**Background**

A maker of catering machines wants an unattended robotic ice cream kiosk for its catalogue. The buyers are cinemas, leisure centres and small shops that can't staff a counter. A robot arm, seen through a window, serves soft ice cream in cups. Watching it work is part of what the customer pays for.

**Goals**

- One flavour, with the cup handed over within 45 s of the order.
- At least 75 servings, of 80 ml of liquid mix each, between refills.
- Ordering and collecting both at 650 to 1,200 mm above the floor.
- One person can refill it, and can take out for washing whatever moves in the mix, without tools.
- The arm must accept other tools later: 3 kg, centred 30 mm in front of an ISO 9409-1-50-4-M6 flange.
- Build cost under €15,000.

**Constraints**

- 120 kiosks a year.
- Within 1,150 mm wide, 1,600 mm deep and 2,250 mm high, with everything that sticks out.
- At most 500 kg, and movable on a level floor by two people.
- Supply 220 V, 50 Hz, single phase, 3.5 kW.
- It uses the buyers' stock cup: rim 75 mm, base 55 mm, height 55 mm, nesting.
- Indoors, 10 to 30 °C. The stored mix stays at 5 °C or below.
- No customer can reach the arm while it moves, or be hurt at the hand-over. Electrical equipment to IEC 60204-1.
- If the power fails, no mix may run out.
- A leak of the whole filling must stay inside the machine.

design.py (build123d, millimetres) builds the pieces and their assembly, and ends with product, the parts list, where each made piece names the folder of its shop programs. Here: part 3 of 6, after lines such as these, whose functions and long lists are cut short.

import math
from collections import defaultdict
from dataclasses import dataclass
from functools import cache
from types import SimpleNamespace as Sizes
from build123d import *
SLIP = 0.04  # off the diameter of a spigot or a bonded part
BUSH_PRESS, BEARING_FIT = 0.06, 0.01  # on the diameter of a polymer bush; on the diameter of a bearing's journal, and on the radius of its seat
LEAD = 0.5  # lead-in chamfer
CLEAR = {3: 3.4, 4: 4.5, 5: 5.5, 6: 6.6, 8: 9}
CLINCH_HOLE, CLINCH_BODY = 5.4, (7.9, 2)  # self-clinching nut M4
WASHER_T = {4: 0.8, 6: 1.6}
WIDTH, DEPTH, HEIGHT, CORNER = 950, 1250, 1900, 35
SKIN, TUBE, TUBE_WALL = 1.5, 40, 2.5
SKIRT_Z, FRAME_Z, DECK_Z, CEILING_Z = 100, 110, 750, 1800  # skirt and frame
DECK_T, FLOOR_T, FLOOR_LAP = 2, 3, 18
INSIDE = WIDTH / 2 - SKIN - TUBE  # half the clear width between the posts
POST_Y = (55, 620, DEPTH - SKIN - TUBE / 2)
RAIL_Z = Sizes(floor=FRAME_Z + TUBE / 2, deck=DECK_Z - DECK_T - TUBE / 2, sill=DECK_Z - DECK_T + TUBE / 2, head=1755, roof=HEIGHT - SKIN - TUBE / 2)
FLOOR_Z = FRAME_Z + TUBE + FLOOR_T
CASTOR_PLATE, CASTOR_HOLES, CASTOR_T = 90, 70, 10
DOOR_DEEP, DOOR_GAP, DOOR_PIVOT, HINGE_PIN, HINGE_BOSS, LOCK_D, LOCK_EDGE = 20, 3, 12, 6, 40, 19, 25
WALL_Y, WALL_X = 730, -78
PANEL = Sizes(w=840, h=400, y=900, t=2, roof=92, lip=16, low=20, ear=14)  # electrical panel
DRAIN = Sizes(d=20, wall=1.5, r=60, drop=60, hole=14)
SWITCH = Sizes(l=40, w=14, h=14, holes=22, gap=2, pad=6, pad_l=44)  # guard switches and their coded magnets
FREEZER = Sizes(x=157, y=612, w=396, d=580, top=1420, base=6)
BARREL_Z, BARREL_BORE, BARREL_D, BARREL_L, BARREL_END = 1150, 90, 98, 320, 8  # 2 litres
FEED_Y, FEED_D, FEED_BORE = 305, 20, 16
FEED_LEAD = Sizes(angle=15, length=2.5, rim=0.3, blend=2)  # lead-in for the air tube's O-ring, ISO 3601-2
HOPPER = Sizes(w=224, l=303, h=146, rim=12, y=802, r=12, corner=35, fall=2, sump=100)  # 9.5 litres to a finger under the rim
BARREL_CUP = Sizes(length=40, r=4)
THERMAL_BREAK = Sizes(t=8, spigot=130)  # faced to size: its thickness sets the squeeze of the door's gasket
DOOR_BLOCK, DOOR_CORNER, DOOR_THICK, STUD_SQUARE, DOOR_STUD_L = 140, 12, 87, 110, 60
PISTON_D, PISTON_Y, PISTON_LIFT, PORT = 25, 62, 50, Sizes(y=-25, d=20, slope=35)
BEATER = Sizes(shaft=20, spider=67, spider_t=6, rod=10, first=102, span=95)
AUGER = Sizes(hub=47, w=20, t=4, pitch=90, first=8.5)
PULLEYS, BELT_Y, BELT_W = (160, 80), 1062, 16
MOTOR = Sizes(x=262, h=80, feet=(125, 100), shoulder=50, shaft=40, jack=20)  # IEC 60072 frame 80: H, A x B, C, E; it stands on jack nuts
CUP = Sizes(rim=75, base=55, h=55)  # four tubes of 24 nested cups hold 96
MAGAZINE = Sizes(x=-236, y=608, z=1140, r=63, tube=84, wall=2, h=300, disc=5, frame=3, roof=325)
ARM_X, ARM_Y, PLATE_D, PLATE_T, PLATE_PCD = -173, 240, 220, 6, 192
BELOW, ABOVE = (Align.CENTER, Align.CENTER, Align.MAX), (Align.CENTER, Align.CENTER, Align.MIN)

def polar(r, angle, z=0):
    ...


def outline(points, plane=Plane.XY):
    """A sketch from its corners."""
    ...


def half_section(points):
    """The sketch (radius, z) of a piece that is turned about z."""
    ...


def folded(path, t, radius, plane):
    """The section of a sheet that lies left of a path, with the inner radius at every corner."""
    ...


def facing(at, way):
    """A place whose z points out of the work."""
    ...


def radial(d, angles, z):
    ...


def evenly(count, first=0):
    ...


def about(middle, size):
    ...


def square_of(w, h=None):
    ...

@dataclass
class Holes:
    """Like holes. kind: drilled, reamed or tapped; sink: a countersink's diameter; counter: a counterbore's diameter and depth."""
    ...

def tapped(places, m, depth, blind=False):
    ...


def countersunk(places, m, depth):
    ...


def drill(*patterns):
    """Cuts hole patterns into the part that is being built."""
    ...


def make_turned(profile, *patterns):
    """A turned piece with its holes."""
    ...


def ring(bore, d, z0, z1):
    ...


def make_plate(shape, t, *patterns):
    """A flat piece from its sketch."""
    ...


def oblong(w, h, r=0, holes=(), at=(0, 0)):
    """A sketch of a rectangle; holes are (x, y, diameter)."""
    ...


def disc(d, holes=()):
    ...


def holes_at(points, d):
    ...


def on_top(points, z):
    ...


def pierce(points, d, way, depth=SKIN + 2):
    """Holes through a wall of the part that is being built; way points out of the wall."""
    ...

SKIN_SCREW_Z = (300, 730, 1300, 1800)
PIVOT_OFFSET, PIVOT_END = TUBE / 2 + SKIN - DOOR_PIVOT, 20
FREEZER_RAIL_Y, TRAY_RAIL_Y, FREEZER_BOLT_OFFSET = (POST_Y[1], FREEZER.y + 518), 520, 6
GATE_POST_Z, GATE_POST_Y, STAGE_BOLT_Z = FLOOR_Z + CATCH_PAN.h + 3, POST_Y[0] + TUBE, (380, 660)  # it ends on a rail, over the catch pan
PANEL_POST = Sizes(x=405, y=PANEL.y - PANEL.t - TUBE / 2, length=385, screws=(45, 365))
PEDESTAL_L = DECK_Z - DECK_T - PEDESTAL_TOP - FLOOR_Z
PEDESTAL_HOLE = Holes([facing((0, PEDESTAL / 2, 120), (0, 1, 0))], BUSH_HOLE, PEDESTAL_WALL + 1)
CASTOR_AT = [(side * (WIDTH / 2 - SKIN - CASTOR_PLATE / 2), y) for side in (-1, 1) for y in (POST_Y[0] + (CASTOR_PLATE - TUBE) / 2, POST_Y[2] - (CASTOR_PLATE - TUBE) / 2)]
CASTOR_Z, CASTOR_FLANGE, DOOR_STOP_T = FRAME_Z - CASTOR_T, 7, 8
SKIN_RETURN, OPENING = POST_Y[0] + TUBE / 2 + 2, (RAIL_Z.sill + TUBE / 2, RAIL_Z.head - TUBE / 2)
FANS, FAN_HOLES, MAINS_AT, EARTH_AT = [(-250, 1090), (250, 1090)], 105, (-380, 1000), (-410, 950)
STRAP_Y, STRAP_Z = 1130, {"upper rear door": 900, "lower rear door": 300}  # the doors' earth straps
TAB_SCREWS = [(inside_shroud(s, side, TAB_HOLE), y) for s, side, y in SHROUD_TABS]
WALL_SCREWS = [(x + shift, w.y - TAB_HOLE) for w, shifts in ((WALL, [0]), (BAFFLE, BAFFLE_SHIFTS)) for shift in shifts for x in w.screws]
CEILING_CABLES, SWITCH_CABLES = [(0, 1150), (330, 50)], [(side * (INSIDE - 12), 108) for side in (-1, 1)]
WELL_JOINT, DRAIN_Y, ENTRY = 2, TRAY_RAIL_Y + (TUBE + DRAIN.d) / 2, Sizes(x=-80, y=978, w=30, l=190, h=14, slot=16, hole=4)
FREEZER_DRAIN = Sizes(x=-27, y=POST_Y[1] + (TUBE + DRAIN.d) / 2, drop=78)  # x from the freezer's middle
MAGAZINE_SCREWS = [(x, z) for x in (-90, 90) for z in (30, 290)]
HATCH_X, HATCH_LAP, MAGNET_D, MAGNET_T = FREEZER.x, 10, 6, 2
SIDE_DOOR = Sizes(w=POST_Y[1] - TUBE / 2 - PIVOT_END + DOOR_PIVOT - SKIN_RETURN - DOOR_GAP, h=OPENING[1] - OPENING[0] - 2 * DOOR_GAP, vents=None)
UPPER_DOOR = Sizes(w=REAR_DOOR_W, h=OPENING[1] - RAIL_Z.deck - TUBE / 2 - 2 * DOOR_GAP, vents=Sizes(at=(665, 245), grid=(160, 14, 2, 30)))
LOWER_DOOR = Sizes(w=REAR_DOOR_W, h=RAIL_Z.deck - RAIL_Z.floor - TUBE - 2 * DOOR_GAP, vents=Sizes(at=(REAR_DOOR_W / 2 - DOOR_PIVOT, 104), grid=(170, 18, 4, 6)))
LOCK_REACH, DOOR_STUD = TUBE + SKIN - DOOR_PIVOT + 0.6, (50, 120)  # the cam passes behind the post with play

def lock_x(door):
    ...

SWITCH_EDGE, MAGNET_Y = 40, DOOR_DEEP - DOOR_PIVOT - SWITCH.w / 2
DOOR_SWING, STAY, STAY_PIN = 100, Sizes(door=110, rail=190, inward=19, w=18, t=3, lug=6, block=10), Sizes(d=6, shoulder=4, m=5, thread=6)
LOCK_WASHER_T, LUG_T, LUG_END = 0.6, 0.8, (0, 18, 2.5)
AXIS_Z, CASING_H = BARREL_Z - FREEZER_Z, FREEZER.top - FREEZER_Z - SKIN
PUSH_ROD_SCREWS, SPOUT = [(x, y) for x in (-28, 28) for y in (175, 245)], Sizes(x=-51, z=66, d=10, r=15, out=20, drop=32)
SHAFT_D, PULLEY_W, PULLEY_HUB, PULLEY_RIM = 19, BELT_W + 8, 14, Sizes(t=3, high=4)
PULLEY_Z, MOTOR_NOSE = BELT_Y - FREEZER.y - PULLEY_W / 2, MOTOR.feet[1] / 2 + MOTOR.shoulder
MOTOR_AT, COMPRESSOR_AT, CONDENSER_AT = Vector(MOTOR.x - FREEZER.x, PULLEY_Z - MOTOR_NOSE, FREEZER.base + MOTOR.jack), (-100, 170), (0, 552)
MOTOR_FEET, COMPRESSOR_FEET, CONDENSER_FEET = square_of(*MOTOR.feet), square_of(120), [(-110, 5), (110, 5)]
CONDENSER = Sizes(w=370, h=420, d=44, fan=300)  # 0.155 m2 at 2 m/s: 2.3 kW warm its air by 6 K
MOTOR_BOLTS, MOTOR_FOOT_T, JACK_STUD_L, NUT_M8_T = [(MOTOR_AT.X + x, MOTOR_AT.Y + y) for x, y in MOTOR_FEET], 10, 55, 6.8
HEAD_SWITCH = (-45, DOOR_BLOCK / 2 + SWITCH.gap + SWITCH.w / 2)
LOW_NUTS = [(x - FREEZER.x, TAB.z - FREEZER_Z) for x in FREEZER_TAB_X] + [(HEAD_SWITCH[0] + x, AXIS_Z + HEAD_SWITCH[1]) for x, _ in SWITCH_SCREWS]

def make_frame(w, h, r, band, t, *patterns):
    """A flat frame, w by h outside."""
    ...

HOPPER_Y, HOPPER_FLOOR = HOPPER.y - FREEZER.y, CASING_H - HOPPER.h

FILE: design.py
LID = Sizes(w=HOPPER.w + 26, l=HOPPER.l + 26, r=20, t=5, lip=8, core=12, rim=10)  # two skins on a rim, with foam between
LEVEL = Sizes(x=50, y=FEED_Y, d=10, boss=16, deep=12, sleeve=29, rod=3, tip=6)  # it signals as the mix leaves its bare tip, with 1.6 litres left and the inlet 15 under
WELL = Sizes(d=8, bore=6, length=60, barrel_y=21, hopper_x=-40, hopper_z=40, probe=25)


def hopper_outline(inset):
    return oblong(HOPPER.w - 2 * inset, HOPPER.l - 2 * inset, HOPPER.corner - inset)


def make_freezer_top():
    with BuildPart() as part:
        extrude(oblong(FREEZER.w, FREEZER.d, 3, at=(0, FREEZER.d / 2)), SKIN)
        extrude(Pos(0, HOPPER_Y) * hopper_outline(0), SKIN, mode=Mode.SUBTRACT)
    return part.part


HOPPER_TOP = HOPPER.h + SKIN + HOPPER.rim
HOPPER_HOLES = [(0, FEED_Y - HOPPER_Y, FEED_D + 0.2), (LEVEL.x, LEVEL.y - HOPPER_Y, LEVEL.d + 0.2)]


def hopper_body(inset, top=HOPPER_TOP):
    """The hopper's outside, or its inside: the floor falls to a level sump at the rear, round the feed tube."""
    reach, kink = HOPPER.l, HOPPER.sump
    floor = outline([(-reach, inset + (reach + kink) * math.tan(math.radians(HOPPER.fall))), (kink, inset, 0, 200 - inset), (reach, inset), (reach, top), (-reach, top)], Plane.YZ)
    with BuildPart() as part:
        extrude(hopper_outline(inset), top)
        extrude(floor, HOPPER.w, both=True, mode=Mode.INTERSECT)
        fillet([e for e in part.edges() if e.bounding_box().max.Z < top / 2 and abs(e.center().X) + abs(e.center().Y - kink) > 10], HOPPER.r + SKIN - inset)
    return part.part


def make_hopper():
    """Drawn in one piece and polished, with no seam or corner in the mix. Its rim stands over the freezer's top, so that nothing runs back in."""
    with BuildPart() as part:
        add(hopper_body(0))
        add(hopper_body(SKIN), mode=Mode.SUBTRACT)
        for x, y, d in HOPPER_HOLES:
            pierce([(x, y, SKIN)], d, (0, 0, 1))
    return part.part


def make_level_probe():
    """The boss, and the sleeve that insulates the rod up to the level at which it signals."""
    top = SKIN + LEVEL.sleeve
    return make_turned([(0, -LEVEL.deep), (LEVEL.boss / 2, -LEVEL.deep), (LEVEL.boss / 2, 0), (LEVEL.d / 2, 0), (LEVEL.d / 2, top, 3), (0, top)])


def make_level_tip():
    top = SKIN + LEVEL.sleeve
    return make_turned([(0, top), (LEVEL.rod / 2, top), (LEVEL.rod / 2, top + LEVEL.tip, LEAD), (0, top + LEVEL.tip)])


def make_hopper_lid():
    return make_plate(oblong(LID.w, LID.l, LID.r, [(0, 0, CLEAR[4])]), LID.t)


def make_lid_lip():
    """It drops into the hopper's mouth and keeps the lid in its place."""
    return make_plate(hopper_outline(SKIN + 1), LID.lip)


def make_lid_rim():
    return make_frame(LID.w, LID.l, LID.r, LID.rim, LID.core)


def make_lid_foam():
    return make_plate(oblong(LID.w - 2 * LID.rim - 1, LID.l - 2 * LID.rim - 1, LID.r - LID.rim, [(0, 0, 12)]), LID.core)


def make_lid_knob():
    return make_turned([(2, 0), (7, 0), (7, 10), (13, 14), (13, 20, 0, 3), (0, 20), (0, 10), (2, 10)])


# One coil lies under the hopper's floor and one on each wall, up to the level of the mix, so that no warm layer stands on top.
HOPPER_COIL, WALL_COIL, COIL_ENDS_Y, WALL_COIL_Z = Sizes(r=25, run=175, tail=125), Sizes(r=16, run=230, tail=75), 385, 28


def make_hopper_coil(c=HOPPER_COIL):
    """Four runs; it starts at the origin, and both ends look to the rear."""
    with BuildPart() as part:
        with BuildLine() as path:
            for k in range(4):
                x, way = 2 * c.r * k, -1 if k % 2 == 0 else 1
                rear, front = (x, 0 if k in (0, 3) else -c.tail), (x, -c.tail - c.run)
                end = Line(*(rear, front)[::-way]) @ 1
                if k < 3:
                    ThreePointArc(end, end + (c.r, way * c.r), end + (2 * c.r, 0))
        with BuildSketch(Plane.XZ):
            Circle(COIL.d / 2)
            Circle(COIL.d / 2 - COIL.wall, mode=Mode.SUBTRACT)
        sweep(path=path.line)
    return part.part


def hollow_out(x, y, z):
    """Cuts a room, given from and to along each axis, out of the part that is being built."""
    with Locations(tuple((a + b) / 2 for a, b in (x, y, z))):
        Box(*(abs(b - a) for a, b in (x, y, z)), mode=Mode.SUBTRACT)


def foam_block(low, high, front):
    return make_plate(Plane.XY.offset(low) * oblong(FREEZER.w - 2 * SKIN, FOAM.rear - front, SKIN, at=(0, (front + FOAM.rear) / 2)), high - low)


def floor_coil_place():
    """The coil lies against the sloping floor."""
    return Pos(0, HOPPER_Y + HOPPER.sump, HOPPER_FLOOR) * Rot(X=-HOPPER.fall) * Pos(-3 * HOPPER_COIL.r, COIL_ENDS_Y - HOPPER_Y - HOPPER.sump, -COIL.d / 2)


def make_hopper_insulation():
    """It fills the casing from side to side, round all walls, both ends and the feed tube."""
    half, low, out = HOPPER.w / 2, HOPPER_FLOOR, FOAM.rear + 1
    bed = lambda c: (COIL_ENDS_Y - c.tail - c.run - c.r - COIL.d, COIL_ENDS_Y - c.tail + c.r + COIL.d / 2 + 1)
    with BuildPart() as part:
        add(foam_block(FOAM.split, CASING_H, FOAM.front))
        add(Pos(0, HOPPER_Y, low) * hopper_body(0), mode=Mode.SUBTRACT)
        hollow_out(about(0, 6 * HOPPER_COIL.r + COIL.d), bed(HOPPER_COIL), (low - COIL.d - 1, low + HOPPER.r))
        for side in (-1, 1):
            wall = (side * (half - 1), side * (half + COIL.d))
            hollow_out(about(side * 3 * HOPPER_COIL.r, COIL.d), (HOPPER_Y, out), (low - COIL.d - 4, low + 1))
            hollow_out(wall, bed(WALL_COIL), about(low + WALL_COIL_Z + 3 * WALL_COIL.r, 6 * WALL_COIL.r + COIL.d))
            for z in (0, 6 * WALL_COIL.r):
                hollow_out(wall, (HOPPER_Y, out), about(low + WALL_COIL_Z + z, COIL.d))
        hollow_out(about(LEVEL.x, LEVEL.boss), about(LEVEL.y, LEVEL.boss), (low - LEVEL.deep, low + 1))
        hollow_out(about(LEVEL.x, 4), (LEVEL.y, out), about(low - LEVEL.deep / 2, 4))
        pierce([(0, FEED_Y, low + 1)], FEED_D, (0, 0, 1), HOPPER.h)
        pierce([(WELL.hopper_x, out, low + WELL.hopper_z)], WELL.d, (0, 1, 0), WELL.length)
    return part.part


def make_barrel_insulation():
    """It buries barrel, coil, flange and bulkhead right up to the front, so that the mouth stays cold and nothing sweats over the motor."""
    out, gearbox = FOAM.rear + 1, about(AXIS_Z, GEARBOX_SQUARE + 24)
    with BuildPart() as part:
        add(foam_block(FOAM.floor, FOAM.split, SKIN))
        extrude(Plane.XZ * oblong(DOOR_BLOCK, DOOR_BLOCK, DOOR_CORNER, at=(0, AXIS_Z)), -THERMAL_BREAK.t - BARREL_END, mode=Mode.SUBTRACT)
        pierce([(x, 0, z) for x, z in LOW_NUTS], CLINCH_BODY[0] + 1, (0, -1, 0), 8)
        pierce([(0, 0, AXIS_Z)], BARREL_D, (0, -1, 0), BARREL_L)
        pierce([(0, COIL.first, AXIS_Z)], 2 * COIL_R + COIL.d, (0, -1, 0), COIL_L + COIL.d)
        for x, y in COIL_TAILS:
            hollow_out(about(x, COIL.d + 2), about(COIL.first + y, COIL.d + 2), (FOAM.floor - 1, AXIS_Z))
        hollow_out(about(0, FREEZER.w), (BARREL_L, BARREL_L + BARREL_END), about(AXIS_Z, BULKHEAD_H))
        hollow_out(about(0, GEARBOX_SQUARE + 24), (BARREL_L, out), gearbox)
        hollow_out(about(0, SPOUT.d + 4), (BARREL_L, BARREL_L + BARREL_END + SPOUT.d + 2), (FOAM.floor - 1, AXIS_Z))
        pierce([(0, FEED_Y, FOAM.split)], FEED_D, (0, 0, 1), FOAM.split - AXIS_Z)
        pierce([(0, WELL.barrel_y, FOAM.floor)], WELL.d, (0, 0, -1), WELL.length)
    return part.part


FEED_HOLE = Holes([facing((0, -BARREL_D / 2, FEED_Y), (0, -1, 0))], FEED_D + 0.2, 8)
FEED_LOW = AXIS_Z + BARREL_BORE / 2
FEED_L = HOPPER_FLOOR + SKIN - FEED_LOW
FEED_MOUTH = FEED_BORE + 2 * FEED_LEAD.length * math.tan(math.radians(FEED_LEAD.angle))
FEED_TUBE = [(FEED_BORE / 2, 0), (FEED_D / 2, 0), (FEED_D / 2, FEED_L), (FEED_MOUTH / 2, FEED_L, 0, FEED_LEAD.rim), (FEED_BORE / 2, FEED_L - FEED_LEAD.length, 0, FEED_LEAD.blend)]
COIL = Sizes(d=8, wall=0.8, pitch=15.5, turns=16.5, first=26, tail=110)
COIL_R, COIL_L = (BARREL_D + 0.1 + COIL.d) / 2, COIL.pitch * COIL.turns
COIL_TAILS = [(-COIL_R, COIL.d / 2), (COIL_R, COIL.d / 2 + COIL_L)]
FOAM = Sizes(front=12, rear=366, floor=312, split=492)
FRONT_FLANGE_HOLES = tapped(on_top(square_of(STUD_SQUARE), BARREL_END), 8, BARREL_END)
GEARBOX_SQUARE, GEARBOX_L = 110, 95
BULKHEAD_H, REGISTER, GEARBOX_PILOT = 160, 2, 60
BARREL_MOUTH = Sizes(d=91, deep=3.5)  # bored after welding, for the door's spigot
BULKHEAD_HOLES = tapped(on_top(square_of(GEARBOX_SQUARE), BARREL_END), 6, BARREL_END)
BARREL_TUBE_L = BARREL_L - BARREL_CUP.length
BARREL_END_PROFILE = [(BARREL_BORE / 2, BARREL_TUBE_L), (BARREL_D / 2, BARREL_TUBE_L), (BARREL_D / 2, BARREL_L + BARREL_END, LEAD), (GEARBOX_PILOT / 2, BARREL_L + BARREL_END, LEAD),
                      (GEARBOX_PILOT / 2, BARREL_L + BARREL_END - REGISTER), (BEATER.shaft / 2 + 0.5, BARREL_L + BARREL_END - REGISTER), (BEATER.shaft / 2 + 0.5, BARREL_L, 1), (BARREL_BORE / 2, BARREL_L, 0, BARREL_CUP.r)]
BREAK_HOLES = Holes(on_top(square_of(STUD_SQUARE), THERMAL_BREAK.t), CLEAR[8], THERMAL_BREAK.t)


def make_barrel():
    bore, mouth = BARREL_BORE / 2, BARREL_MOUTH
    return make_turned([(mouth.d / 2, 0), (BARREL_D / 2, 0), (BARREL_D / 2, BARREL_TUBE_L), (bore, BARREL_TUBE_L), (bore, mouth.deep), (mouth.d / 2, mouth.deep)])


def make_barrel_end():
    """A cup with a round corner, butt welded right through to the barrel and polished flush inside. Its register puts the gearbox in line."""
    return make_turned(BARREL_END_PROFILE, FEED_HOLE)


def make_feed_tube():
    """Its mouth is wider than the air tube's ring, and a cone with rounded edges squeezes the ring down to the bore."""
    return make_turned(FEED_TUBE)


def make_front_flange():
    return make_plate(oblong(DOOR_BLOCK, DOOR_BLOCK, DOOR_CORNER, [(0, 0, BARREL_D + 0.2)]), BARREL_END, FRONT_FLANGE_HOLES)


def thermal_break_blank():
    return make_plate(oblong(DOOR_BLOCK, DOOR_BLOCK, DOOR_CORNER, [(0, 0, BARREL_D + 0.2)]), THERMAL_BREAK.t, BREAK_HOLES)


def make_thermal_break():
    """It lies between the flange and the casing, and its spigot fills the casing's hole: no metal leads from the room to the barrel's mouth."""
    with BuildPart() as part:
        add(thermal_break_blank())
        revolve(half_section(ring(THERMAL_BREAK.spigot, 2 * DOOR_BLOCK, 0, SKIN)), Axis.Z, mode=Mode.SUBTRACT)
    return part.part


def make_bulkhead():
    return make_plate(oblong(FREEZER.w - 2 * SKIN, BULKHEAD_H, 3, [(0, 0, BARREL_D + 0.2)]), BARREL_END, BULKHEAD_HOLES)


def make_coil():
    """Both tails hang out of the foam, where they are brazed. The turns of copper tube are drawn as a plain ring"""
    with BuildPart() as part:
        revolve(half_section(ring(2 * COIL_R - COIL.d, 2 * COIL_R + COIL.d, 0, COIL_L + COIL.d)), Axis.Z)
        with BuildSketch(Plane.XZ.offset(-COIL.d / 2)):
            with Locations(*COIL_TAILS):
                Circle(COIL.d / 2)
                Circle(COIL.d / 2 - COIL.wall, mode=Mode.SUBTRACT)
        extrude(amount=COIL.d / 2 - COIL.tail)
    return part.part


AIR = Sizes(d=FEED_BORE - 0.2, bore=10, foot=-22, top=134, collar=22, collar_t=4, groove=(-13, -10.4), root=12.8)
AIR_TUBE = [(AIR.bore / 2, AIR.foot), (AIR.d / 2, AIR.foot, LEAD), (AIR.d / 2, AIR.groove[0]), (AIR.root / 2, AIR.groove[0]), (AIR.root / 2, AIR.groove[1]), (AIR.d / 2, AIR.groove[1]),
            (AIR.d / 2, 0), (AIR.collar / 2, 0), (AIR.collar / 2, AIR.collar_t), (AIR.d / 2, AIR.collar_t), (AIR.d / 2, AIR.top, LEAD), (AIR.bore / 2, AIR.top)]
AIR_TUBE_HOLE = Holes(radial(AIR.d, [0], 12), 3, 4)


def make_air_tube():
    return make_turned(AIR_TUBE, AIR_TUBE_HOLE)


def make_spout():
    with BuildPart() as part:
        with BuildLine(Plane.YZ) as path:
            FilletPolyline((SPOUT.out, 0), (-SPOUT.out, 0), (-SPOUT.out, -SPOUT.drop), radius=SPOUT.r)
        with BuildSketch(Plane.XZ.offset(-SPOUT.out)):
            Circle(SPOUT.d / 2)
            Circle(SPOUT.d / 2 - 1, mode=Mode.SUBTRACT)
        sweep(path=path.line)
    return part.part


# The beater lies along z, from the mouth of the barrel.
DRIVE_SQUARE, DRIVE_L, DRIVE_CONE, BEATER_TIP, DOOR_SPIGOT = 14, 30, Sizes(d=8, length=10), 12, 3
BEATER_END = BARREL_L + BARREL_END + 2 + DRIVE_L
BEATER_SHAFT = [(0, -8), (BEATER_TIP / 2 - 0.1, -8, 1), (BEATER_TIP / 2 - 0.1, DOOR_SPIGOT + 0.5), (BEATER.shaft / 2 - 0.05, DOOR_SPIGOT + 0.5, LEAD),
                (BEATER.shaft / 2 - 0.05, BEATER_END - DRIVE_CONE.length), (DRIVE_CONE.d / 2, BEATER_END), (0, BEATER_END)]
SPIDER_Z = [BEATER.first + k * BEATER.span for k in range(3)]
FLIGHT_R, FLIGHT_PITCH, AUGER_R = (BEATER.spider + BEATER.rod) / 2 + 0.1, 4 * BEATER.span, (AUGER.hub + AUGER.w) / 2 + 0.1
AUGER_HUB = [(BEATER.shaft / 2 + 0.05, 6), (12, 6), (AUGER.hub / 2, 26), (AUGER.hub / 2, BEATER.first, LEAD), (BEATER.shaft / 2 + 0.05, BEATER.first)]
REAR_SEAL = Sizes(d=28, fitted=10, squeeze=1.2)
SEAL_Z = BARREL_L - REAR_SEAL.fitted
SEAL_COLLAR = [(BEATER.shaft / 2 + 0.05, SPIDER_Z[-1] + BEATER.spider_t), (REAR_SEAL.d / 2, SPIDER_Z[-1] + BEATER.spider_t), (REAR_SEAL.d / 2, SEAL_Z, LEAD), (BEATER.shaft / 2 + 0.05, SEAL_Z)]
# A scraper lies along a chord, 29 degrees ahead of the radius; its heels sit in notches that let it swing outward.
SCRAPER = Sizes(t=5, chord=22, heels=(4, 0), lap=4, edge=38.9, bevel=4.6, swing=8)


def make_beater_shaft():
    """The cone finds the hole in the barrel's end from 7 off centre, and leads the flats into the gearbox."""
    with BuildPart() as part:
        revolve(half_section(BEATER_SHAFT), Axis.Z)
        with BuildSketch(Plane.XY.offset(BEATER_END)):
            Circle(BEATER.shaft)
            Rectangle(DRIVE_SQUARE - 0.1, 2 * BEATER.shaft, mode=Mode.SUBTRACT)
        extrude(amount=-DRIVE_L, mode=Mode.SUBTRACT)
    return part.part


def make_spider():
    """One notch is shallow and one deep; each spider stands a quarter turn on from the one before."""
    inner, outer, opening = 0.2 - SCRAPER.chord, -SCRAPER.chord - SCRAPER.t - 0.2, polar(40, -SCRAPER.swing)
    with BuildPart() as part:
        with BuildSketch():
            add(disc(BEATER.spider, [(0, 0, BEATER.shaft + 0.1), *[(*tuple(polar(22, a))[:2], 11) for a in (215, 270, 325)]]))
            for heel, turn in zip(SCRAPER.heels, (180, 90)):
                add(outline([(heel - 0.1, inner), (heel - 0.1, outer), (heel + opening.X, outer + opening.Y), (heel + opening.X, inner)]).rotate(Axis.Z, turn), mode=Mode.SUBTRACT)
        extrude(amount=BEATER.spider_t)
    return part.part


def make_auger_hub():
    return make_turned(AUGER_HUB)

def make_auger_flight():
    """One turn of flat bar, rolled on edge: the discharge screw that presses the product into the door's port."""
    with BuildPart() as part:
        with BuildLine() as path:
            Helix(AUGER.pitch, AUGER.pitch, AUGER_R)
        with BuildSketch(Plane.XZ):
            with Locations((AUGER_R, 0)):
                Rectangle(AUGER.w, AUGER.t)
        sweep(path=path.line, is_frenet=True)
    return part.part


def make_flight():
    """Half a turn of rod, which whips the mix and feeds it to the discharge screw."""
    with BuildPart() as part:
        with BuildLine() as path:
            helix = Helix(FLIGHT_PITCH, 2 * BEATER.span, FLIGHT_R)
        with BuildSketch(Plane(origin=helix @ 0, z_dir=helix % 0)):
            Circle(BEATER.rod / 2)
        sweep(path=path.line, is_frenet=True)
    return part.part


def scraper_blank():
    (front, rear), end, step = SCRAPER.heels, BEATER.span + BEATER.spider_t, BEATER.spider_t + 0.5
    back = rear - SCRAPER.lap
    return make_plate(outline([(front, 0), (SCRAPER.edge, 0), (SCRAPER.edge, end), (rear, end), (rear, end - step), (back, end - step), (back, step), (front, step)]), SCRAPER.t)


def make_scraper():
    """The mix's drag swings its edge onto the wall with 1.8 times its own force. Put in end for end, it stands 4 proud and won't enter the barrel."""
    with BuildPart() as part:
        add(scraper_blank())
        chamfer(part.edges().filter_by(Axis.Y).group_by(Axis.X)[-1].sort_by(Axis.Z)[-1], SCRAPER.bevel)
    return part.part


def make_rear_seal():
    """A cup that is stretched over the shaft and pushed home to the collar. The door holds the beater in, and so presses the lip on the barrel's end: 0.7 to 1.5 with the end float."""
    bore, r, lip = BEATER.shaft / 2 - 0.6, REAR_SEAL.d / 2, REAR_SEAL.fitted + REAR_SEAL.squeeze
    return make_turned([(bore, 0), (r, 0), (r, 5), (19, lip), (16, lip), (12, 6), (bore, 6)])


GEARBOX_HOLES = Holes(on_top(square_of(GEARBOX_SQUARE), 10), CLEAR[6], 10)
GEARBOX_SHOULDER = PULLEY_Z - BARREL_L - BARREL_END
KEY = Sizes(w=6, top=12, way=12.3, length=32)  # DIN 6885, 6 x 6


def make_gearbox_case():
    with BuildPart() as part:
        extrude(oblong(GEARBOX_SQUARE + 22, GEARBOX_SQUARE + 22, 10), 10)
        Cylinder(55, GEARBOX_L, align=ABOVE)
        Cylinder((GEARBOX_PILOT - SLIP) / 2, REGISTER - 0.2, align=BELOW)
        Cylinder(20, 2 * GEARBOX_L, mode=Mode.SUBTRACT)
        drill(GEARBOX_HOLES)
    return part.part


def make_gearbox_output():
    with BuildPart() as part:
        revolve(half_section([(0, 2.3), (19.95, 2.3), (19.95, 50), (0, 50)]), Axis.Z)
        with BuildSketch():
            Circle(BEATER.shaft / 2 + 0.05)
            Rectangle(DRIVE_SQUARE + 0.2, 2 * BEATER.shaft, mode=Mode.INTERSECT)
        extrude(amount=2.3 + DRIVE_L, mode=Mode.SUBTRACT)
        revolve(half_section([(0, 0), (BEATER.shaft / 2 + 3, 0), (0, BEATER.shaft / 2 + 3)]), Axis.Z, mode=Mode.SUBTRACT)
    return part.part


def make_drive_shaft(d, length, shoulder, end):
    """The turning part of a bought drive: a drum inside the case, and a shaft with its key."""
    with BuildPart() as part:
        revolve(half_section([(0, shoulder - length), (d / 2, shoulder - length), (d / 2, shoulder), ((SHAFT_D - SLIP) / 2, shoulder), ((SHAFT_D - SLIP) / 2, end, LEAD), (0, end)]), Axis.Z)
        with Locations((KEY.top, 0, end - 2)):
            Box(KEY.w, KEY.w - SLIP, KEY.length, align=(Align.MAX, Align.CENTER, Align.MAX))
    return part.part


def pulley_profile(d):
    r, rim, t, end = d / 2, d / 2 + PULLEY_RIM.high, PULLEY_RIM.t, PULLEY_W + PULLEY_HUB
    return [(SHAFT_D / 2, 0, LEAD), (rim, 0, LEAD), (rim, t), (r, t), (r, PULLEY_W - t), (rim, PULLEY_W - t), (rim, PULLEY_W, LEAD), (20, PULLEY_W), (20, end, LEAD), (SHAFT_D / 2, end, LEAD)]


PULLEY_SCREW = tapped(radial(40, [0], PULLEY_W + PULLEY_HUB / 2), 6, 8)
BELT_CENTRES = [(0, AXIS_Z), (MOTOR_AT.X, MOTOR_AT.Z + MOTOR.h)]


def make_pulley(d):
    with BuildPart() as part:
        add(make_turned(pulley_profile(d), PULLEY_SCREW))
        Box(KEY.way, KEY.w, PULLEY_W + PULLEY_HUB, align=(Align.MIN, Align.CENTER, Align.MIN), mode=Mode.SUBTRACT)
    return part.part


def make_belt():
    (x0, z0), (x1, z1) = BELT_CENTRES
    span, heading = math.hypot(x1 - x0, z1 - z0), math.degrees(math.atan2(z1 - z0, x1 - x0))
    wrap = math.degrees(math.acos((PULLEYS[0] - PULLEYS[1]) / 2 / span))
    with BuildPart() as part:
        with BuildSketch():
            for grow, mode in ((3, Mode.ADD), (0, Mode.SUBTRACT)):
                big, small = [[Vector(*centre) + polar(d / 2 + grow, heading + a) for a in (wrap, far, -wrap)] for centre, d, far in zip(BELT_CENTRES, PULLEYS, (180, 0))]
                with BuildLine():
                    ThreePointArc(*big)
                    Line(big[2], small[2])
                    ThreePointArc(*small)
                    Line(small[0], big[0])
                make_face(mode=mode)
        extrude(amount=BELT_W)
    return part.part


def foot_threads(feet):
    return tapped([facing((x, y, 0), (0, 0, -1)) for x, y in feet], 6, 12)


def make_beater_motor():
    with BuildPart() as part:
        extrude(oblong(150, 130, 5, holes_at(MOTOR_FEET, 10)), MOTOR_FOOT_T)
        extrude(oblong(70, 110, 5), 30)
        with Locations(facing((0, MOTOR_NOSE - 2, MOTOR.h), (0, 1, 0))):
            Cylinder(70, 230, align=BELOW)
            Cylinder(20, 200, align=BELOW, mode=Mode.SUBTRACT)
        with Locations((0, -20, MOTOR.h + 60)):
            Box(70, 70, 40, align=ABOVE)
    return part.part


def make_compressor():
    with BuildPart() as part:
        extrude(oblong(145, 145, 12), 12)
        revolve(half_section([(0, 12), (68, 12, 0, 20), (68, 245, 0, 45), (0, 245)]), Axis.Z)
        drill(foot_threads(COMPRESSOR_FEET))
    return part.part


def make_condenser():
    c = CONDENSER
    with BuildPart() as part:
        extrude(oblong(c.w, c.d), c.h)
        with Locations(facing((0, -c.d / 2, c.h / 2), (0, -1, 0))):
            Cylinder(c.fan / 2 + 5, 40, align=ABOVE)
            with Locations((0, 0, 10)):
                Cylinder(c.fan / 2, 30, align=ABOVE, mode=Mode.SUBTRACT)
                Cylinder(45, 28, align=ABOVE)
        with Locations((0, c.d / 2, c.h / 2 + 5)):
            with GridLocations(12, 0, 29, 1):
                Box(6, 16, c.h - 40, mode=Mode.SUBTRACT)
        drill(foot_threads(CONDENSER_FEET))
    return part.part


# The dispensing door's origin is the middle of the barrel's mouth; +y is up, +z looks at the arm.
DOOR_PLATE, DOOR_RIB, GASKET, SPIGOT_D = 25, 50, Sizes(bore=91, cord=3, groove=4, deep=2.4), BARREL_MOUTH.d - 0.2
OUTLET = Sizes(foot=-100, d=34, tip=-117, ledge=-113, bore=20)
PORT_MOUTH = facing((0, PORT.y, -DOOR_SPIGOT), (0, math.sin(math.radians(PORT.slope)), -math.cos(math.radians(PORT.slope)))) * Pos(Z=PORT.d / 2)
DOOR_HOLES = Sizes(studs=Holes(on_top(square_of(STUD_SQUARE), DOOR_PLATE), CLEAR[8], DOOR_PLATE),
                   port=Holes([PORT_MOUTH], PORT.d, round(PORT.d / 2 + (PISTON_Y + DOOR_SPIGOT) / math.cos(math.radians(PORT.slope))), blind=True),
                   tip=Holes([facing((0, 0, -DOOR_SPIGOT), (0, 0, -1))], BEATER_TIP, 14, blind=True),
                   piston=Holes([facing((0, DOOR_BLOCK / 2, PISTON_Y), (0, 1, 0))], PISTON_D, DOOR_BLOCK / 2 - OUTLET.ledge, "reamed", True, PISTON_D + 3),
                   nozzle=Holes([facing((0, OUTLET.tip, PISTON_Y), (0, -1, 0))], OUTLET.bore, OUTLET.ledge - OUTLET.tip, "reamed"),
                   magnet=Holes([facing((HEAD_SWITCH[0], DOOR_BLOCK / 2, SWITCH.h / 2 + 1), (0, 1, 0))], MAGNET_D - 0.2, MAGNET_T, blind=True))
# The star drops down the piston's bore onto a ledge, and a finger pushes it out again.
NOZZLE_TIP, NOZZLE_HEAD, NOZZLE_MOUTH = -5, 2.5, 8
NOZZLE = [(NOZZLE_MOUTH / 2, NOZZLE_TIP), ((OUTLET.bore + BUSH_PRESS) / 2, NOZZLE_TIP, LEAD), ((OUTLET.bore + BUSH_PRESS) / 2, 0), (PISTON_D / 2 - 0.2, 0), (PISTON_D / 2 - 0.2, NOZZLE_HEAD), (NOZZLE_MOUTH / 2, NOZZLE_HEAD)]
# The piston has one diameter, so it shuts nothing in, and it comes down to the star and sweeps the outlet clean. Its head slides out of the yoke with the door.
PISTON_L, PISTON_CORD, PISTON_GROOVE_W, PISTON_RINGS, PISTON_NECK, PISTON_PLAY = 207, 3, 4, (20, 100), Sizes(d=14, length=9, head=8), 0.2
PISTON_FOOT, NECK_TOP = OUTLET.ledge + NOZZLE_HEAD + PISTON_PLAY, PISTON_L - PISTON_NECK.head
PISTON_GROOVES = [(PISTON_D - 5, z, z + PISTON_GROOVE_W) for z in PISTON_RINGS] + [(PISTON_NECK.d, NECK_TOP - PISTON_NECK.length, NECK_TOP)]
PISTON_R = PISTON_D / 2 - 0.1
PISTON = [(0, 0), (PISTON_R, 0, LEAD), *[p for d, low, high in PISTON_GROOVES for p in ((PISTON_R, low), (d / 2, low), (d / 2, high), (PISTON_R, high))], (PISTON_R, PISTON_L, 1), (0, PISTON_L)]
STAR_POINTS, STAR_R, STAR_W = 6, 6.5, 3


def door_outline():
    side = [(DOOR_RIB / 2, OUTLET.tip), (DOOR_RIB / 2, -DOOR_BLOCK / 2, 0, DOOR_CORNER), (DOOR_BLOCK / 2, -DOOR_BLOCK / 2, 0, DOOR_CORNER), (DOOR_BLOCK / 2, DOOR_BLOCK / 2, 0, DOOR_CORNER)]
    return outline(side + [(-p[0], *p[1:]) for p in side[::-1]])


def make_dispensing_door():
    """Its spigot centres it, and with it the beater, in the barrel. The port's edge is rounded by hand, for the piston's lower ring."""
    with BuildPart() as part:
        extrude(door_outline(), DOOR_PLATE, dir=(0, 0, 1))
        extrude(oblong(DOOR_RIB, DOOR_BLOCK / 2 - OUTLET.tip, at=(0, (DOOR_BLOCK / 2 + OUTLET.tip) / 2)), DOOR_THICK)
        hollow_out(about(0, DOOR_BLOCK), (OUTLET.tip - 1, OUTLET.foot), (-1, DOOR_THICK + 1))
        with Locations(DOOR_HOLES.nozzle.places[0]):
            Cylinder(OUTLET.d / 2, OUTLET.foot - OUTLET.tip, align=BELOW)
        revolve(half_section([(0, 0), (SPIGOT_D / 2, 0), (SPIGOT_D / 2, -DOOR_SPIGOT, LEAD), (0, -DOOR_SPIGOT)]), Axis.Z)
        revolve(half_section(ring(SPIGOT_D, SPIGOT_D + 2 * GASKET.groove, 0, GASKET.deep)), Axis.Z, mode=Mode.SUBTRACT)
        drill(*vars(DOOR_HOLES).values())
    return part.part


def make_piston():
    return make_turned(PISTON)


def make_nozzle():
    with BuildPart() as part:
        revolve(half_section(NOZZLE), Axis.Z)
        with BuildSketch(Plane.XY.offset(NOZZLE_HEAD)):
            with PolarLocations(STAR_R / 2, STAR_POINTS):
                SlotCenterToCenter(STAR_R, STAR_W)
        extrude(amount=NOZZLE_TIP - NOZZLE_HEAD, mode=Mode.SUBTRACT)
    return part.part


# The push rod opens the valve against a spring, which shuts it without power: 90 N at the seat, 180 N when open.
YOKE, SPRING_SEAT_T, SPRING_SPIGOT = Sizes(w=44, t=12, roof=14, lip=7.5), 3, 5
VALVE_SPRING = Sizes(wire=3, d=36, coils=11, free=155, fitted=105)
SPRING_GUIDE, ROD = VALVE_SPRING.d - 2 * VALVE_SPRING.wire - 1, Sizes(d=12, m=6, tail=18, collar=16, collar_t=6, guide=30, case=40, case_l=150)
YOKE_Y = PISTON_FOOT + PISTON_L + PISTON_PLAY
SPRING_Y = YOKE_Y + YOKE.roof + SPRING_SEAT_T
ROD_Y, CASE_Y = SPRING_Y + SPRING_SPIGOT, SPRING_Y + VALVE_SPRING.fitted
YOKE_THREAD = tapped([facing((0, YOKE.roof, YOKE.t / 2), (0, 1, 0))], ROD.m, YOKE.roof)
SPRING_SEAT = [(CLEAR[ROD.m] / 2, -SPRING_SEAT_T), (VALVE_SPRING.d / 2 + 1, -SPRING_SEAT_T), (VALVE_SPRING.d / 2 + 1, 0), (SPRING_GUIDE / 2, 0), (SPRING_GUIDE / 2, SPRING_SPIGOT, 1), (CLEAR[ROD.m] / 2, SPRING_SPIGOT)]


def make_yoke():
    floor, head, neck = -PISTON_NECK.head - 2 * PISTON_PLAY, PISTON_D / 2 + 1, PISTON_NECK.d / 2 + 0.5
    side = [(head, 0), (head, floor), (neck, floor), (neck, floor - YOKE.lip), (YOKE.w / 2, floor - YOKE.lip, 0, 4), (YOKE.w / 2, YOKE.roof, 0, 4)]
    return make_plate(outline(side + [(-p[0], *p[1:]) for p in side[::-1]]), YOKE.t, YOKE_THREAD)


def make_push_rod_case():
    chamber = ROD.guide + ROD.collar_t + PISTON_LIFT
    with BuildPart() as part:
        extrude(oblong(72, 90, 4, holes_at(PUSH_ROD_SCREWS, CLEAR[4]), (0, 210)), 5)
        extrude(outline([(170, 0), (255, 0), (255, PISTON_Y), (CASE_Y, PISTON_Y), (CASE_Y, PISTON_Y - ROD.case / 2 - 2)], Plane.YZ), 18, both=True)
        with Locations(facing((0, CASE_Y, PISTON_Y), (0, 1, 0))):
            Cylinder(ROD.case / 2, ROD.case_l, align=ABOVE)
            Cylinder(SPRING_GUIDE / 2, SPRING_SPIGOT, align=BELOW)
        pierce([(0, CASE_Y + chamber, PISTON_Y)], ROD.collar + 0.1, (0, 1, 0), chamber - ROD.guide)
        pierce([(0, CASE_Y + chamber, PISTON_Y)], ROD.d, (0, 1, 0), chamber + SPRING_SPIGOT)
    return part.part


def make_push_rod():
    r, collar = ROD.d / 2 - 0.05, CASE_Y + ROD.guide - ROD_Y
    return make_turned([(0, -ROD.tail), (ROD.m / 2, -ROD.tail, LEAD), (ROD.m / 2, 0), (r, 0), (r, collar), (ROD.collar / 2, collar), (ROD.collar / 2, collar + ROD.collar_t), (0, collar + ROD.collar_t)])


TRAY = Sizes(w=416, d=122, h=26, grid=(348, 92), grid_y=9, grid_t=2, floor=4, ledge=6, r=14)
TRAY_Y = FREEZER.y - 2 * WELL_JOINT - 1 - TRAY.d / 2
TRAY_DRAIN = Holes([Pos(0, DRAIN_Y - TRAY_Y, TRAY.floor)], DRAIN.hole, TRAY.floor)


def tray_recess(ledge):
    return oblong(TRAY.grid[0] + 1 - 2 * ledge, TRAY.grid[1] + 1 - 2 * ledge, 9, at=(0, TRAY.grid_y))


def make_drip_tray():
    with BuildPart() as part:
        extrude(oblong(TRAY.w, TRAY.d, TRAY.r), TRAY.h)
        for z, ledge in ((TRAY.floor, TRAY.ledge), (TRAY.h - TRAY.grid_t, 0)):
            extrude(Plane.XY.offset(z) * tray_recess(ledge), TRAY.h, mode=Mode.SUBTRACT)
        drill(TRAY_DRAIN)
    return part.part


def make_drip_grid():
    with BuildPart() as part:
        with BuildSketch():
            add(oblong(*TRAY.grid, 9, [(0, -14, 40)]))
            for r in (80, 98, 116):
                spread = math.degrees(math.asin(32 / r))
                for side in (0, 180):
                    SlotArc(Edge.make_circle(r, Plane.XY, side - spread, side + spread), 7, mode=Mode.SUBTRACT)
        extrude(amount=TRAY.grid_t)
    return part.part


# ================================================================ cup magazine: the origin is on its axis, on the shelf
# The front stack hangs in the separator, the others stand on the shelf; the carousel turns a quarter only when that stack has run out.
# A loading hole lies over each tube, so all four are filled without turning it.
CUP_TUBE = (MAGAZINE.tube - 2 * MAGAZINE.wall, MAGAZINE.tube, 1, MAGAZINE.h)
CUP_TUBES = [tuple(polar(MAGAZINE.r, a))[:2] for a in evenly(4)]
DISC_Z, SPINDLE_D, SPINDLE_HUB, SPINDLE_TOP, DISC_SCREWS = (4, MAGAZINE.h - 15), 32, 12, MAGAZINE.h + 12, [(-11, 0), (11, 0)]
INDEX_SHAFT, SPINDLE_SOCKET = 6, 18
SPINDLE = [(0, -5), (3.95, -5, LEAD), (3.95, 1), (SPINDLE_HUB / 2, 1), (SPINDLE_HUB / 2, DISC_Z[0] + MAGAZINE.disc), (SPINDLE_D / 2, DISC_Z[0] + MAGAZINE.disc, LEAD), (SPINDLE_D / 2, DISC_Z[1], LEAD),
           (SPINDLE_HUB / 2, DISC_Z[1]), (SPINDLE_HUB / 2, SPINDLE_TOP, LEAD), (INDEX_SHAFT / 2, SPINDLE_TOP), (INDEX_SHAFT / 2, SPINDLE_TOP - SPINDLE_SOCKET), (0, SPINDLE_TOP - SPINDLE_SOCKET)]
SPINDLE_HOLES = Sizes(low=tapped([facing((x, y, DISC_Z[0] + MAGAZINE.disc), (0, 0, -1)) for x, y in DISC_SCREWS], 4, 9, True), high=tapped(on_top(DISC_SCREWS, DISC_Z[1]), 4, 9, True),
                      set=tapped(radial(SPINDLE_HUB, [0], SPINDLE_TOP - 6), 3, 4))
INDEX_D, INDEX_H, SHELF_FRONT = 37, 70, -117
SEPARATOR = Sizes(l=180, w=104, h=32, slide=(-26, -12), ledge=71, stroke=32)
SLIDE_HALF = CUP.rim / 2 + 10
INDEX_SCREWS, BUSH_SEAT = [tuple(polar(14, a))[:2] for a in (45, 225)], Holes([Pos()], 10, MAGAZINE.frame, "reamed")
SEPARATOR_SCREWS = countersunk([Pos(x, -MAGAZINE.r, 0) for x in (-49, 49)], 3, MAGAZINE.frame)
SEPARATOR_THREADS = tapped(on_top([(-49, 0), (49, 0)], 0), 3, 9)
INDEX_THREADS = tapped([facing((x, y, 0), (0, 0, -1)) for x, y in INDEX_SCREWS], 4, 9)


def make_magazine_frame():
    t, back, top = MAGAZINE.frame, WALL_Y - MAGAZINE.y, MAGAZINE.roof + MAGAZINE.frame
    with BuildPart() as part:
        extrude(folded([(SHELF_FRONT, -t), (back, -t), (back, top), (SHELF_FRONT, top)], t, t, Plane.YZ), 115, both=True)
        pierce([(0, -MAGAZINE.r, 0)], CUP.rim + 5, (0, 0, 1))
        pierce([(x, y, top) for x, y in CUP_TUBES], CUP.rim + 4, (0, 0, 1))
        pierce([(0, 0, top)], 10, (0, 0, 1))
        pierce([(x, y, top) for x, y in INDEX_SCREWS], CLEAR[4], (0, 0, 1))
        pierce([(x, back, z) for x, z in MAGAZINE_SCREWS], CLEAR[4], (0, 1, 0))
        drill(SEPARATOR_SCREWS, BUSH_SEAT)
    return part.part


def make_magazine_disc():
    holes = [(0, 0, SPINDLE_HUB + 0.2), *holes_at(DISC_SCREWS, CLEAR[4]), *holes_at(CUP_TUBES, MAGAZINE.tube + 0.2)]
    return make_plate(disc(2 * MAGAZINE.r + MAGAZINE.tube + 12, holes), MAGAZINE.disc)


def make_spindle():
    return make_turned(SPINDLE, *vars(SPINDLE_HOLES).values())


def make_index_motor():
    with BuildPart() as part:
        Cylinder(INDEX_D / 2, 30, align=ABOVE)
        Cylinder(INDEX_D / 2 - 2, INDEX_H, align=ABOVE)
        Cylinder(3, 20, align=ABOVE, mode=Mode.SUBTRACT)
        drill(INDEX_THREADS)
    return part.part


def make_index_shaft():
    with BuildPart() as part:
        revolve(half_section([(0, -30), (2.97, -30, 0.3), (2.97, 19.9), (0, 19.9)]), Axis.Z)
        with Locations((2.5, 0, -30)):
            Box(2, 6, 16, align=(Align.MIN, Align.CENTER, Align.MIN), mode=Mode.SUBTRACT)
    return part.part


def make_separator_case():
    """Its motor and crank stay undrawn"""
    s = SEPARATOR
    with BuildPart() as part:
        extrude(oblong(s.l, s.w, 6), -s.h)
        pierce([(0, 0, 0)], CUP.rim + 5, (0, 0, 1), s.h)
        hollow_out((-SLIDE_HALF - s.stroke, SLIDE_HALF + s.stroke), about(0, s.w - 12), s.slide)
        drill(SEPARATOR_THREADS)
    return part.part


def make_separator_ring():
    """A slide round the stack. The lowest rim rests on two ledges; as these draw away, two wedges take the second cup and push the lowest off."""
    s, (low, high), clear = SEPARATOR, SEPARATOR.slide, CUP.rim + 4
    with BuildPart() as part:
        with BuildSketch(Plane.XY.offset(low + 0.1)):
            with Locations((-s.stroke / 2, 0)):
                Rectangle(2 * SLIDE_HALF + s.stroke, s.w - 12.2)
                SlotCenterToCenter(s.stroke, clear, mode=Mode.SUBTRACT)
        extrude(amount=high - low - 0.2)
        ledge = [(-15, low + 0.1), (20, low + 0.1), (20, low + 2), (-15, low + 2)]
        wedge = [(-9, low + 9.5), (-9, low + 9), (-22, low + 6), (-52, low + 1), (-52, low + 9.5)]
        for side in (-1, 1):
            for blade in (ledge, wedge):
                extrude(outline(blade, Plane.XZ.offset(-side * s.ledge / 2)), (clear - s.ledge) / 2 + 1, dir=(0, side, 0))
    return part.part


# ================================================================ where each copy goes, what holds it, and in which order
X, Y, Z, HOME = Vector(1, 0, 0), Vector(0, 1, 0), Vector(0, 0, 1), Location()
places, bodies, joins, order = defaultdict(list), defaultdict(list, cabinet=[]), [], []
joints, couples, drives, stops, loops, springs, cables = [], [], [], [], [], [], []


def frame(at, z, x):
    return Plane(origin=Vector(at), x_dir=x, z_dir=z).location


def point(place, *at):
    return (place * Pos(Vector(*at))).position


def heading(place, way):
    return point(place, way) - place.position


def numbers(vector):
    return [round(v, 5) + 0.0 for v in vector]


def placed(piece, shape):
    return [place * shape for place in places[piece]]


class Stage:
    """The steps of one assembly. Places and ways are given in its own frame."""

    def __init__(self, name, body="cabinet", at=HOME, steps=None):
        self.name, self.body, self.at, self.steps = name, body, at, [] if steps is None else steps

    def view(self, body=None, at=None):
        return Stage(self.name, body or self.body, at or self.at, self.steps)

    def copy(self, piece, place=HOME, body=None):
        places[piece].append(self.at * place)
        bodies[body or self.body].append(name := f"{piece}-{len(places[piece])}")
        return name

    def step(self, names, way=None, travel=60, path=None, then=(), **more):
        """then: further moves out of the cabinet, along the kiosk's own axes."""
        if path or then:
            more["path"] = [numbers(heading(self.at, move)) for move in path or [way * travel]] + [numbers(move) for move in then]
        elif way is not None:
            more.update({"from": numbers(heading(self.at, way)), "travel": travel})
        self.steps.append({"put": names, **more})

    def put(self, piece, *at, way=None, travel=60, body=None, join=(), **more):
        names = [self.copy(piece, place, body) for place in at or [HOME]]
        self.step(names, way, travel, **more)
        joins.extend([name, other, join[0]] for name in names for other in join[1:])
        return names[0] if len(names) == 1 else names

    def put_each(self, piece, seats, travel, **more):
        """Each comes in along its own axis."""
        by_way = defaultdict(list)
        for seat in seats:
            by_way[tuple(numbers(heading(seat, Z)))].append(seat)
        for way, like in by_way.items():
            self.put(piece, *like, way=Vector(way), travel=travel, **more)

    def screws(self, kind, m, length, seats, **more):
        self.put_each(f"{kind} screw M{m}x{length}", seats, length + 2, **more)

    def clinch(self, sheet, points, way):
        self.put("Clinch nut", *[facing(p, way) for p in points], way=way, travel=5, join=("press", sheet))

    def take(self, group, way=None, travel=60, **more):
        self.steps.append({"group": group.name, "steps": group.steps})
        self.step(["@" + group.name], way, travel, **more)


def bolt_with_washer(stage, kind, m, length, seats, travel, **more):
    stage.put_each(f"Washer M{m}", seats, travel, **more)
    stage.put_each(f"{kind} screw M{m}x{length}", [seat * Pos(Z=WASHER_T[m]) for seat in seats], travel, **more)


def hinge(name, on, moves, place, axis, **more):
    joints.append({"name": name, "type": "hinge", "on": on, "moves": moves, "at": numbers(place.position), "axis": numbers(heading(place, axis)), **more})


FLOOR_EARTH, DOOR_EARTH = Pos(*EARTH_AT, FLOOR_Z), frame((DOOR_STUD[0], SKIN - DOOR_PIVOT, DOOR_STUD[1]), Y, X)
SKIN_EARTH = {name: frame((WIDTH / 2 - SKIN, STRAP_Y, z), -X, Z) for name, z in STRAP_Z.items()}


def earth_stud(stage, seat, t, sheet):
    stage.put("Earth stud", seat * Pos(Z=-t), way=heading(seat, -Z), travel=20, join=("press", sheet))


def earth_terminal(stage, seat, **more):
    for piece, z in (("Lock washer", 0), ("Earth lug", LOCK_WASHER_T), ("Nut M5", LOCK_WASHER_T + LUG_T)):
        stage.put(piece, seat * Pos(Z=z), way=heading(seat, Z), travel=55, **more)


def lay_frame(kiosk):
    """Welded tube frame with floor, pedestal and ceiling."""
    shell = Stage("welded cabinet")
    side_x = {side: side * (INSIDE + TUBE / 2) for side in (-1, 1)}
    post, rail = {}, {}

    def cross(piece, k, y, z, ends, way=Z):
        start = frame((INSIDE, y, z), -X, Y) if piece == "Hinge rail" else frame((-INSIDE, y, z), X, Y)
        rail[k] = shell.put(piece, start, way=way, travel=HEIGHT - z + 50 if way == Z else 100, join=("weld", *ends))

    def ladder(side):
        half = Stage(f"side frame {(side + 3) // 2}")
        for k, y in enumerate(POST_Y):
            post[side, k] = half.put("Post" if k else "Front post", frame((side_x[side], y, FRAME_Z), Z, X * side), way=X * side if k else None)
            for level, z in vars(RAIL_Z).items():
                if k and (k == 1 or level not in ("sill", "head")):
                    piece = "Rear side rail" if k == 2 else "Door rail" if level in ("sill", "head") else "Front side rail"
                    rail[side, k, level] = half.put(piece, frame((side_x[side], y - TUBE / 2, z), -Y, X * side), way=X * side, join=("weld", post[side, k - 1], post[side, k]))
        shell.take(half, X * side)

    posts = lambda k: (post[-1, k], post[1, k])
    rails = lambda k, level: (rail[-1, k, level], rail[1, k, level])
    pan = Stage("floor")
    floor = pan.put("Floor", Pos(Z=FLOOR_Z - FLOOR_T))
    pan.clinch(floor, [(x + u, y + v, FLOOR_Z - FLOOR_T) for x, y in FANS for u, v in square_of(FAN_HOLES)], -Z)
    earth_stud(pan, FLOOR_EARTH, FLOOR_T, floor)
    shell.take(pan)
    for k, piece in enumerate(("Cross rail", "Cross rail", "Hinge rail")):
        cross(piece, ("floor", k), POST_Y[k], RAIL_Z.floor, [floor], -Z)
    cross("Cross rail", "pedestal", ARM_Y, RAIL_Z.floor, [floor], -Z)
    ladder(-1)
    ladder(1)
    joins.extend([rail["floor", k], end, "weld"] for k in range(3) for end in posts(k))
    joins.extend([rail["pedestal"], end, "weld"] for end in rails(1, "floor"))
    joins.extend([floor, under, "weld"] for k in (1, 2) for under in rails(k, "floor"))
    for x, y in CASTOR_AT:
        side, k = (1 if x > 0 else -1), 0 if y < DEPTH / 2 else 2
        shell.put("Castor plate", Pos(x, y, CASTOR_Z), way=-Z, join=("weld", rail["floor", k], rail[side, max(k, 1), "floor"]))
    panel_posts = shell.put("Panel post", *[Pos(side * PANEL_POST.x, PANEL_POST.y, FLOOR_Z) for side in (-1, 1)], way=Z, travel=HEIGHT, join=("weld", floor))
    pedestal = shell.put("Pedestal", Pos(ARM_X, ARM_Y, FLOOR_Z), way=Z, travel=HEIGHT, join=("weld", floor))
    shell.put("Pedestal top", Pos(ARM_X, ARM_Y, FLOOR_Z + PEDESTAL_L), way=Z, travel=HEIGHT, join=("weld", pedestal))
    cross("Cross rail", "front", POST_Y[0], RAIL_Z.deck, posts(0))
    cross("Cross rail", "tray", TRAY_RAIL_Y, RAIL_Z.deck, rails(1, "deck"))
    cross("Freezer rail", "freezer front", FREEZER_RAIL_Y[0], RAIL_Z.deck, posts(1))
    cross("Freezer rail", "freezer rear", FREEZER_RAIL_Y[1], RAIL_Z.deck, rails(2, "deck"))
    cross("Hinge rail", "rear", POST_Y[2], RAIL_Z.deck, posts(2))
    cross("Hinge rail", "head", POST_Y[2], RAIL_Z.head, posts(2))
    cross("Cross rail", "panel", PANEL_POST.y, RAIL_Z.floor, [floor, *rails(2, "floor")], -Z)
    cross("Cross rail", "gate", POST_Y[0], GATE_POST_Z + TUBE / 2, posts(0), -Y)
    shell.put("Gate post", Pos(0, GATE_POST_Y, GATE_POST_Z), way=Z, travel=HEIGHT, join=("weld", rail["gate"], rail["front"]))
    shell.put("Switch pad", GATE_SWITCH_SEAT * Pos(Z=-SWITCH.pad), way=-Y, join=("weld", rail["front"]))
    shell.put("Drain pipe", Pos(FREEZER.x), path=[Y * 30, Z * -60, Y * 1200], join=("weld", rail["tray"], rail["gate"]))
    shell.put("Freezer drain", Pos(FREEZER.x + FREEZER_DRAIN.x), path=[Y * 30, Z * -60, Y * 1200], join=("weld", rail["freezer front"], rail["gate"]))
    for door, at, foot in DOORS.values():
        under = rail[1 if at.position.X > 0 else -1, 1, "sill"] if door is SIDE_DOOR else rail["rear" if door is UPPER_DOOR else ("floor", 2)]
        shell.put("Door stop", at * foot * Pos(lock_x(door) - 80, (DOOR_DEEP - DOOR_PIVOT + 8) * heading(foot, Y).Y), way=heading(at, -Y), join=("weld", under))
        shell.put("Switch pad", at * switch_seat(door, foot, 0), way=heading(at, -Y), join=("weld", under))
        over = rail[1 if at.position.X > 0 else -1, 1, "head"] if door is SIDE_DOOR else rail["head" if door is UPPER_DOOR else "rear"]
        shell.put("Stay block", at * under_head(door, foot, STAY.rail), way=heading(at, -Y), join=("weld", over))
    top = Stage("ceiling")
    ceiling = top.put("Ceiling", Pos(Z=CEILING_Z))
    top.clinch(ceiling, [(x, y, CEILING_Z + SKIN) for x, y in TAB_SCREWS + WALL_SCREWS], Z)
    shell.take(top, Z, 200)
    joins.extend([ceiling, r, "weld"] for r in (*rails(1, "head"), *posts(1)))
    for k in range(3):
        cross("Cross rail", ("roof", k), POST_Y[k], RAIL_Z.roof, posts(k))
    shell.put("Left skin", frame((-WIDTH / 2, 0, 0), X, Y), way=-X, join=("weld", post[-1, 1], post[-1, 2]))
    flank = Stage("right skin")
    skin = flank.put("Right skin", frame((WIDTH / 2 - SKIN, 0, 0), X, Y))
    for seat in SKIN_EARTH.values():
        earth_stud(flank, seat, SKIN, skin)
    shell.take(flank, X)
    joins.extend([skin, post[1, k], "weld"] for k in (1, 2))
    shell.put("Rear header", frame((0, DEPTH, (HEIGHT - SKIN + OPENING[1]) / 2), -Y, X), way=Y, join=("weld", *posts(2)))
    shell.put("Roof", Pos(Z=HEIGHT - SKIN), way=Z, join=("weld", *rails(1, "roof"), *rails(2, "roof")))
    kiosk.take(shell)
    for side in (-1, 1):
        kiosk.put_each("Rivet nut", [facing((side * (WIDTH / 2 - SKIN), POST_Y[0], z), X * side) for z in SKIN_SCREW_Z], 15, join=("crimp", post[side, 0]))
    for side, upright in zip((-1, 1), panel_posts):
        kiosk.put("Rivet nut", *[facing((side * PANEL_POST.x, PANEL.y - PANEL.t, FLOOR_Z + z), Y) for z in PANEL_POST.screws], way=Y, travel=450, join=("crimp", upright))
    kiosk.put("Push-in bush", Pos(ARM_X, ARM_Y, FLOOR_Z) * PEDESTAL_HOLE.places[0], way=Y, travel=1100, join=("press", pedestal))
    for k, (x, y) in enumerate(CEILING_CABLES):
        kiosk.put("Grommet", facing((x, y, CEILING_Z), -Z), path=[Z * -90, Y * (-200 if k else 200)], join=("snap", ceiling))
    kiosk.put("Castor", *[Pos(x, y) * Rot(Z=0 if y < DEPTH / 2 else 180) for x, y in CASTOR_AT], way=-Z)
    kiosk.screws("Cap", 8, 16, [facing((x + u, y + v, CASTOR_Z - CASTOR_FLANGE), -Z) for x, y in CASTOR_AT for u, v in square_of(CASTOR_HOLES)])


PIVOT_Y = POST_Y[1] - TUBE / 2 - PIVOT_END
DOORS = {"left door": (SIDE_DOOR, frame((DOOR_PIVOT - WIDTH / 2, PIVOT_Y, OPENING[0] + DOOR_GAP), Z, -Y), Pos(Z=-DOOR_GAP)),
         "right door": (SIDE_DOOR, frame((WIDTH / 2 - DOOR_PIVOT, PIVOT_Y, OPENING[1] - DOOR_GAP), -Z, -Y), frame((0, 0, SIDE_DOOR.h + DOOR_GAP), -Z, X)),
         "upper rear door": (UPPER_DOOR, frame((INSIDE - PIVOT_END, DEPTH - DOOR_PIVOT, RAIL_Z.deck + TUBE / 2 + DOOR_GAP), Z, -X), Pos(Z=-DOOR_GAP)),
         "lower rear door": (LOWER_DOOR, frame((INSIDE - PIVOT_END, DEPTH - DOOR_PIVOT, RAIL_Z.floor + TUBE / 2 + DOOR_GAP), Z, -X), Pos(Z=-DOOR_GAP))}


def under_head(door, foot, x, drop=0):
    """A place on the line of a door's stay, x from the hinge: +z looks down from the head rail, +y inward or outward."""
    head = foot * frame((0, 0, door.h + 2 * DOOR_GAP), -Z, X)
    return head * Pos(x, STAY.inward * heading(head, Y).Y, drop)


def over_sill(door, foot, y, z=0):
    """A place on the sill at the lock's end of a door, y inward of the hinge line."""
    return foot * Pos(door.w - SWITCH_EDGE, y * heading(foot, Y).Y, z)
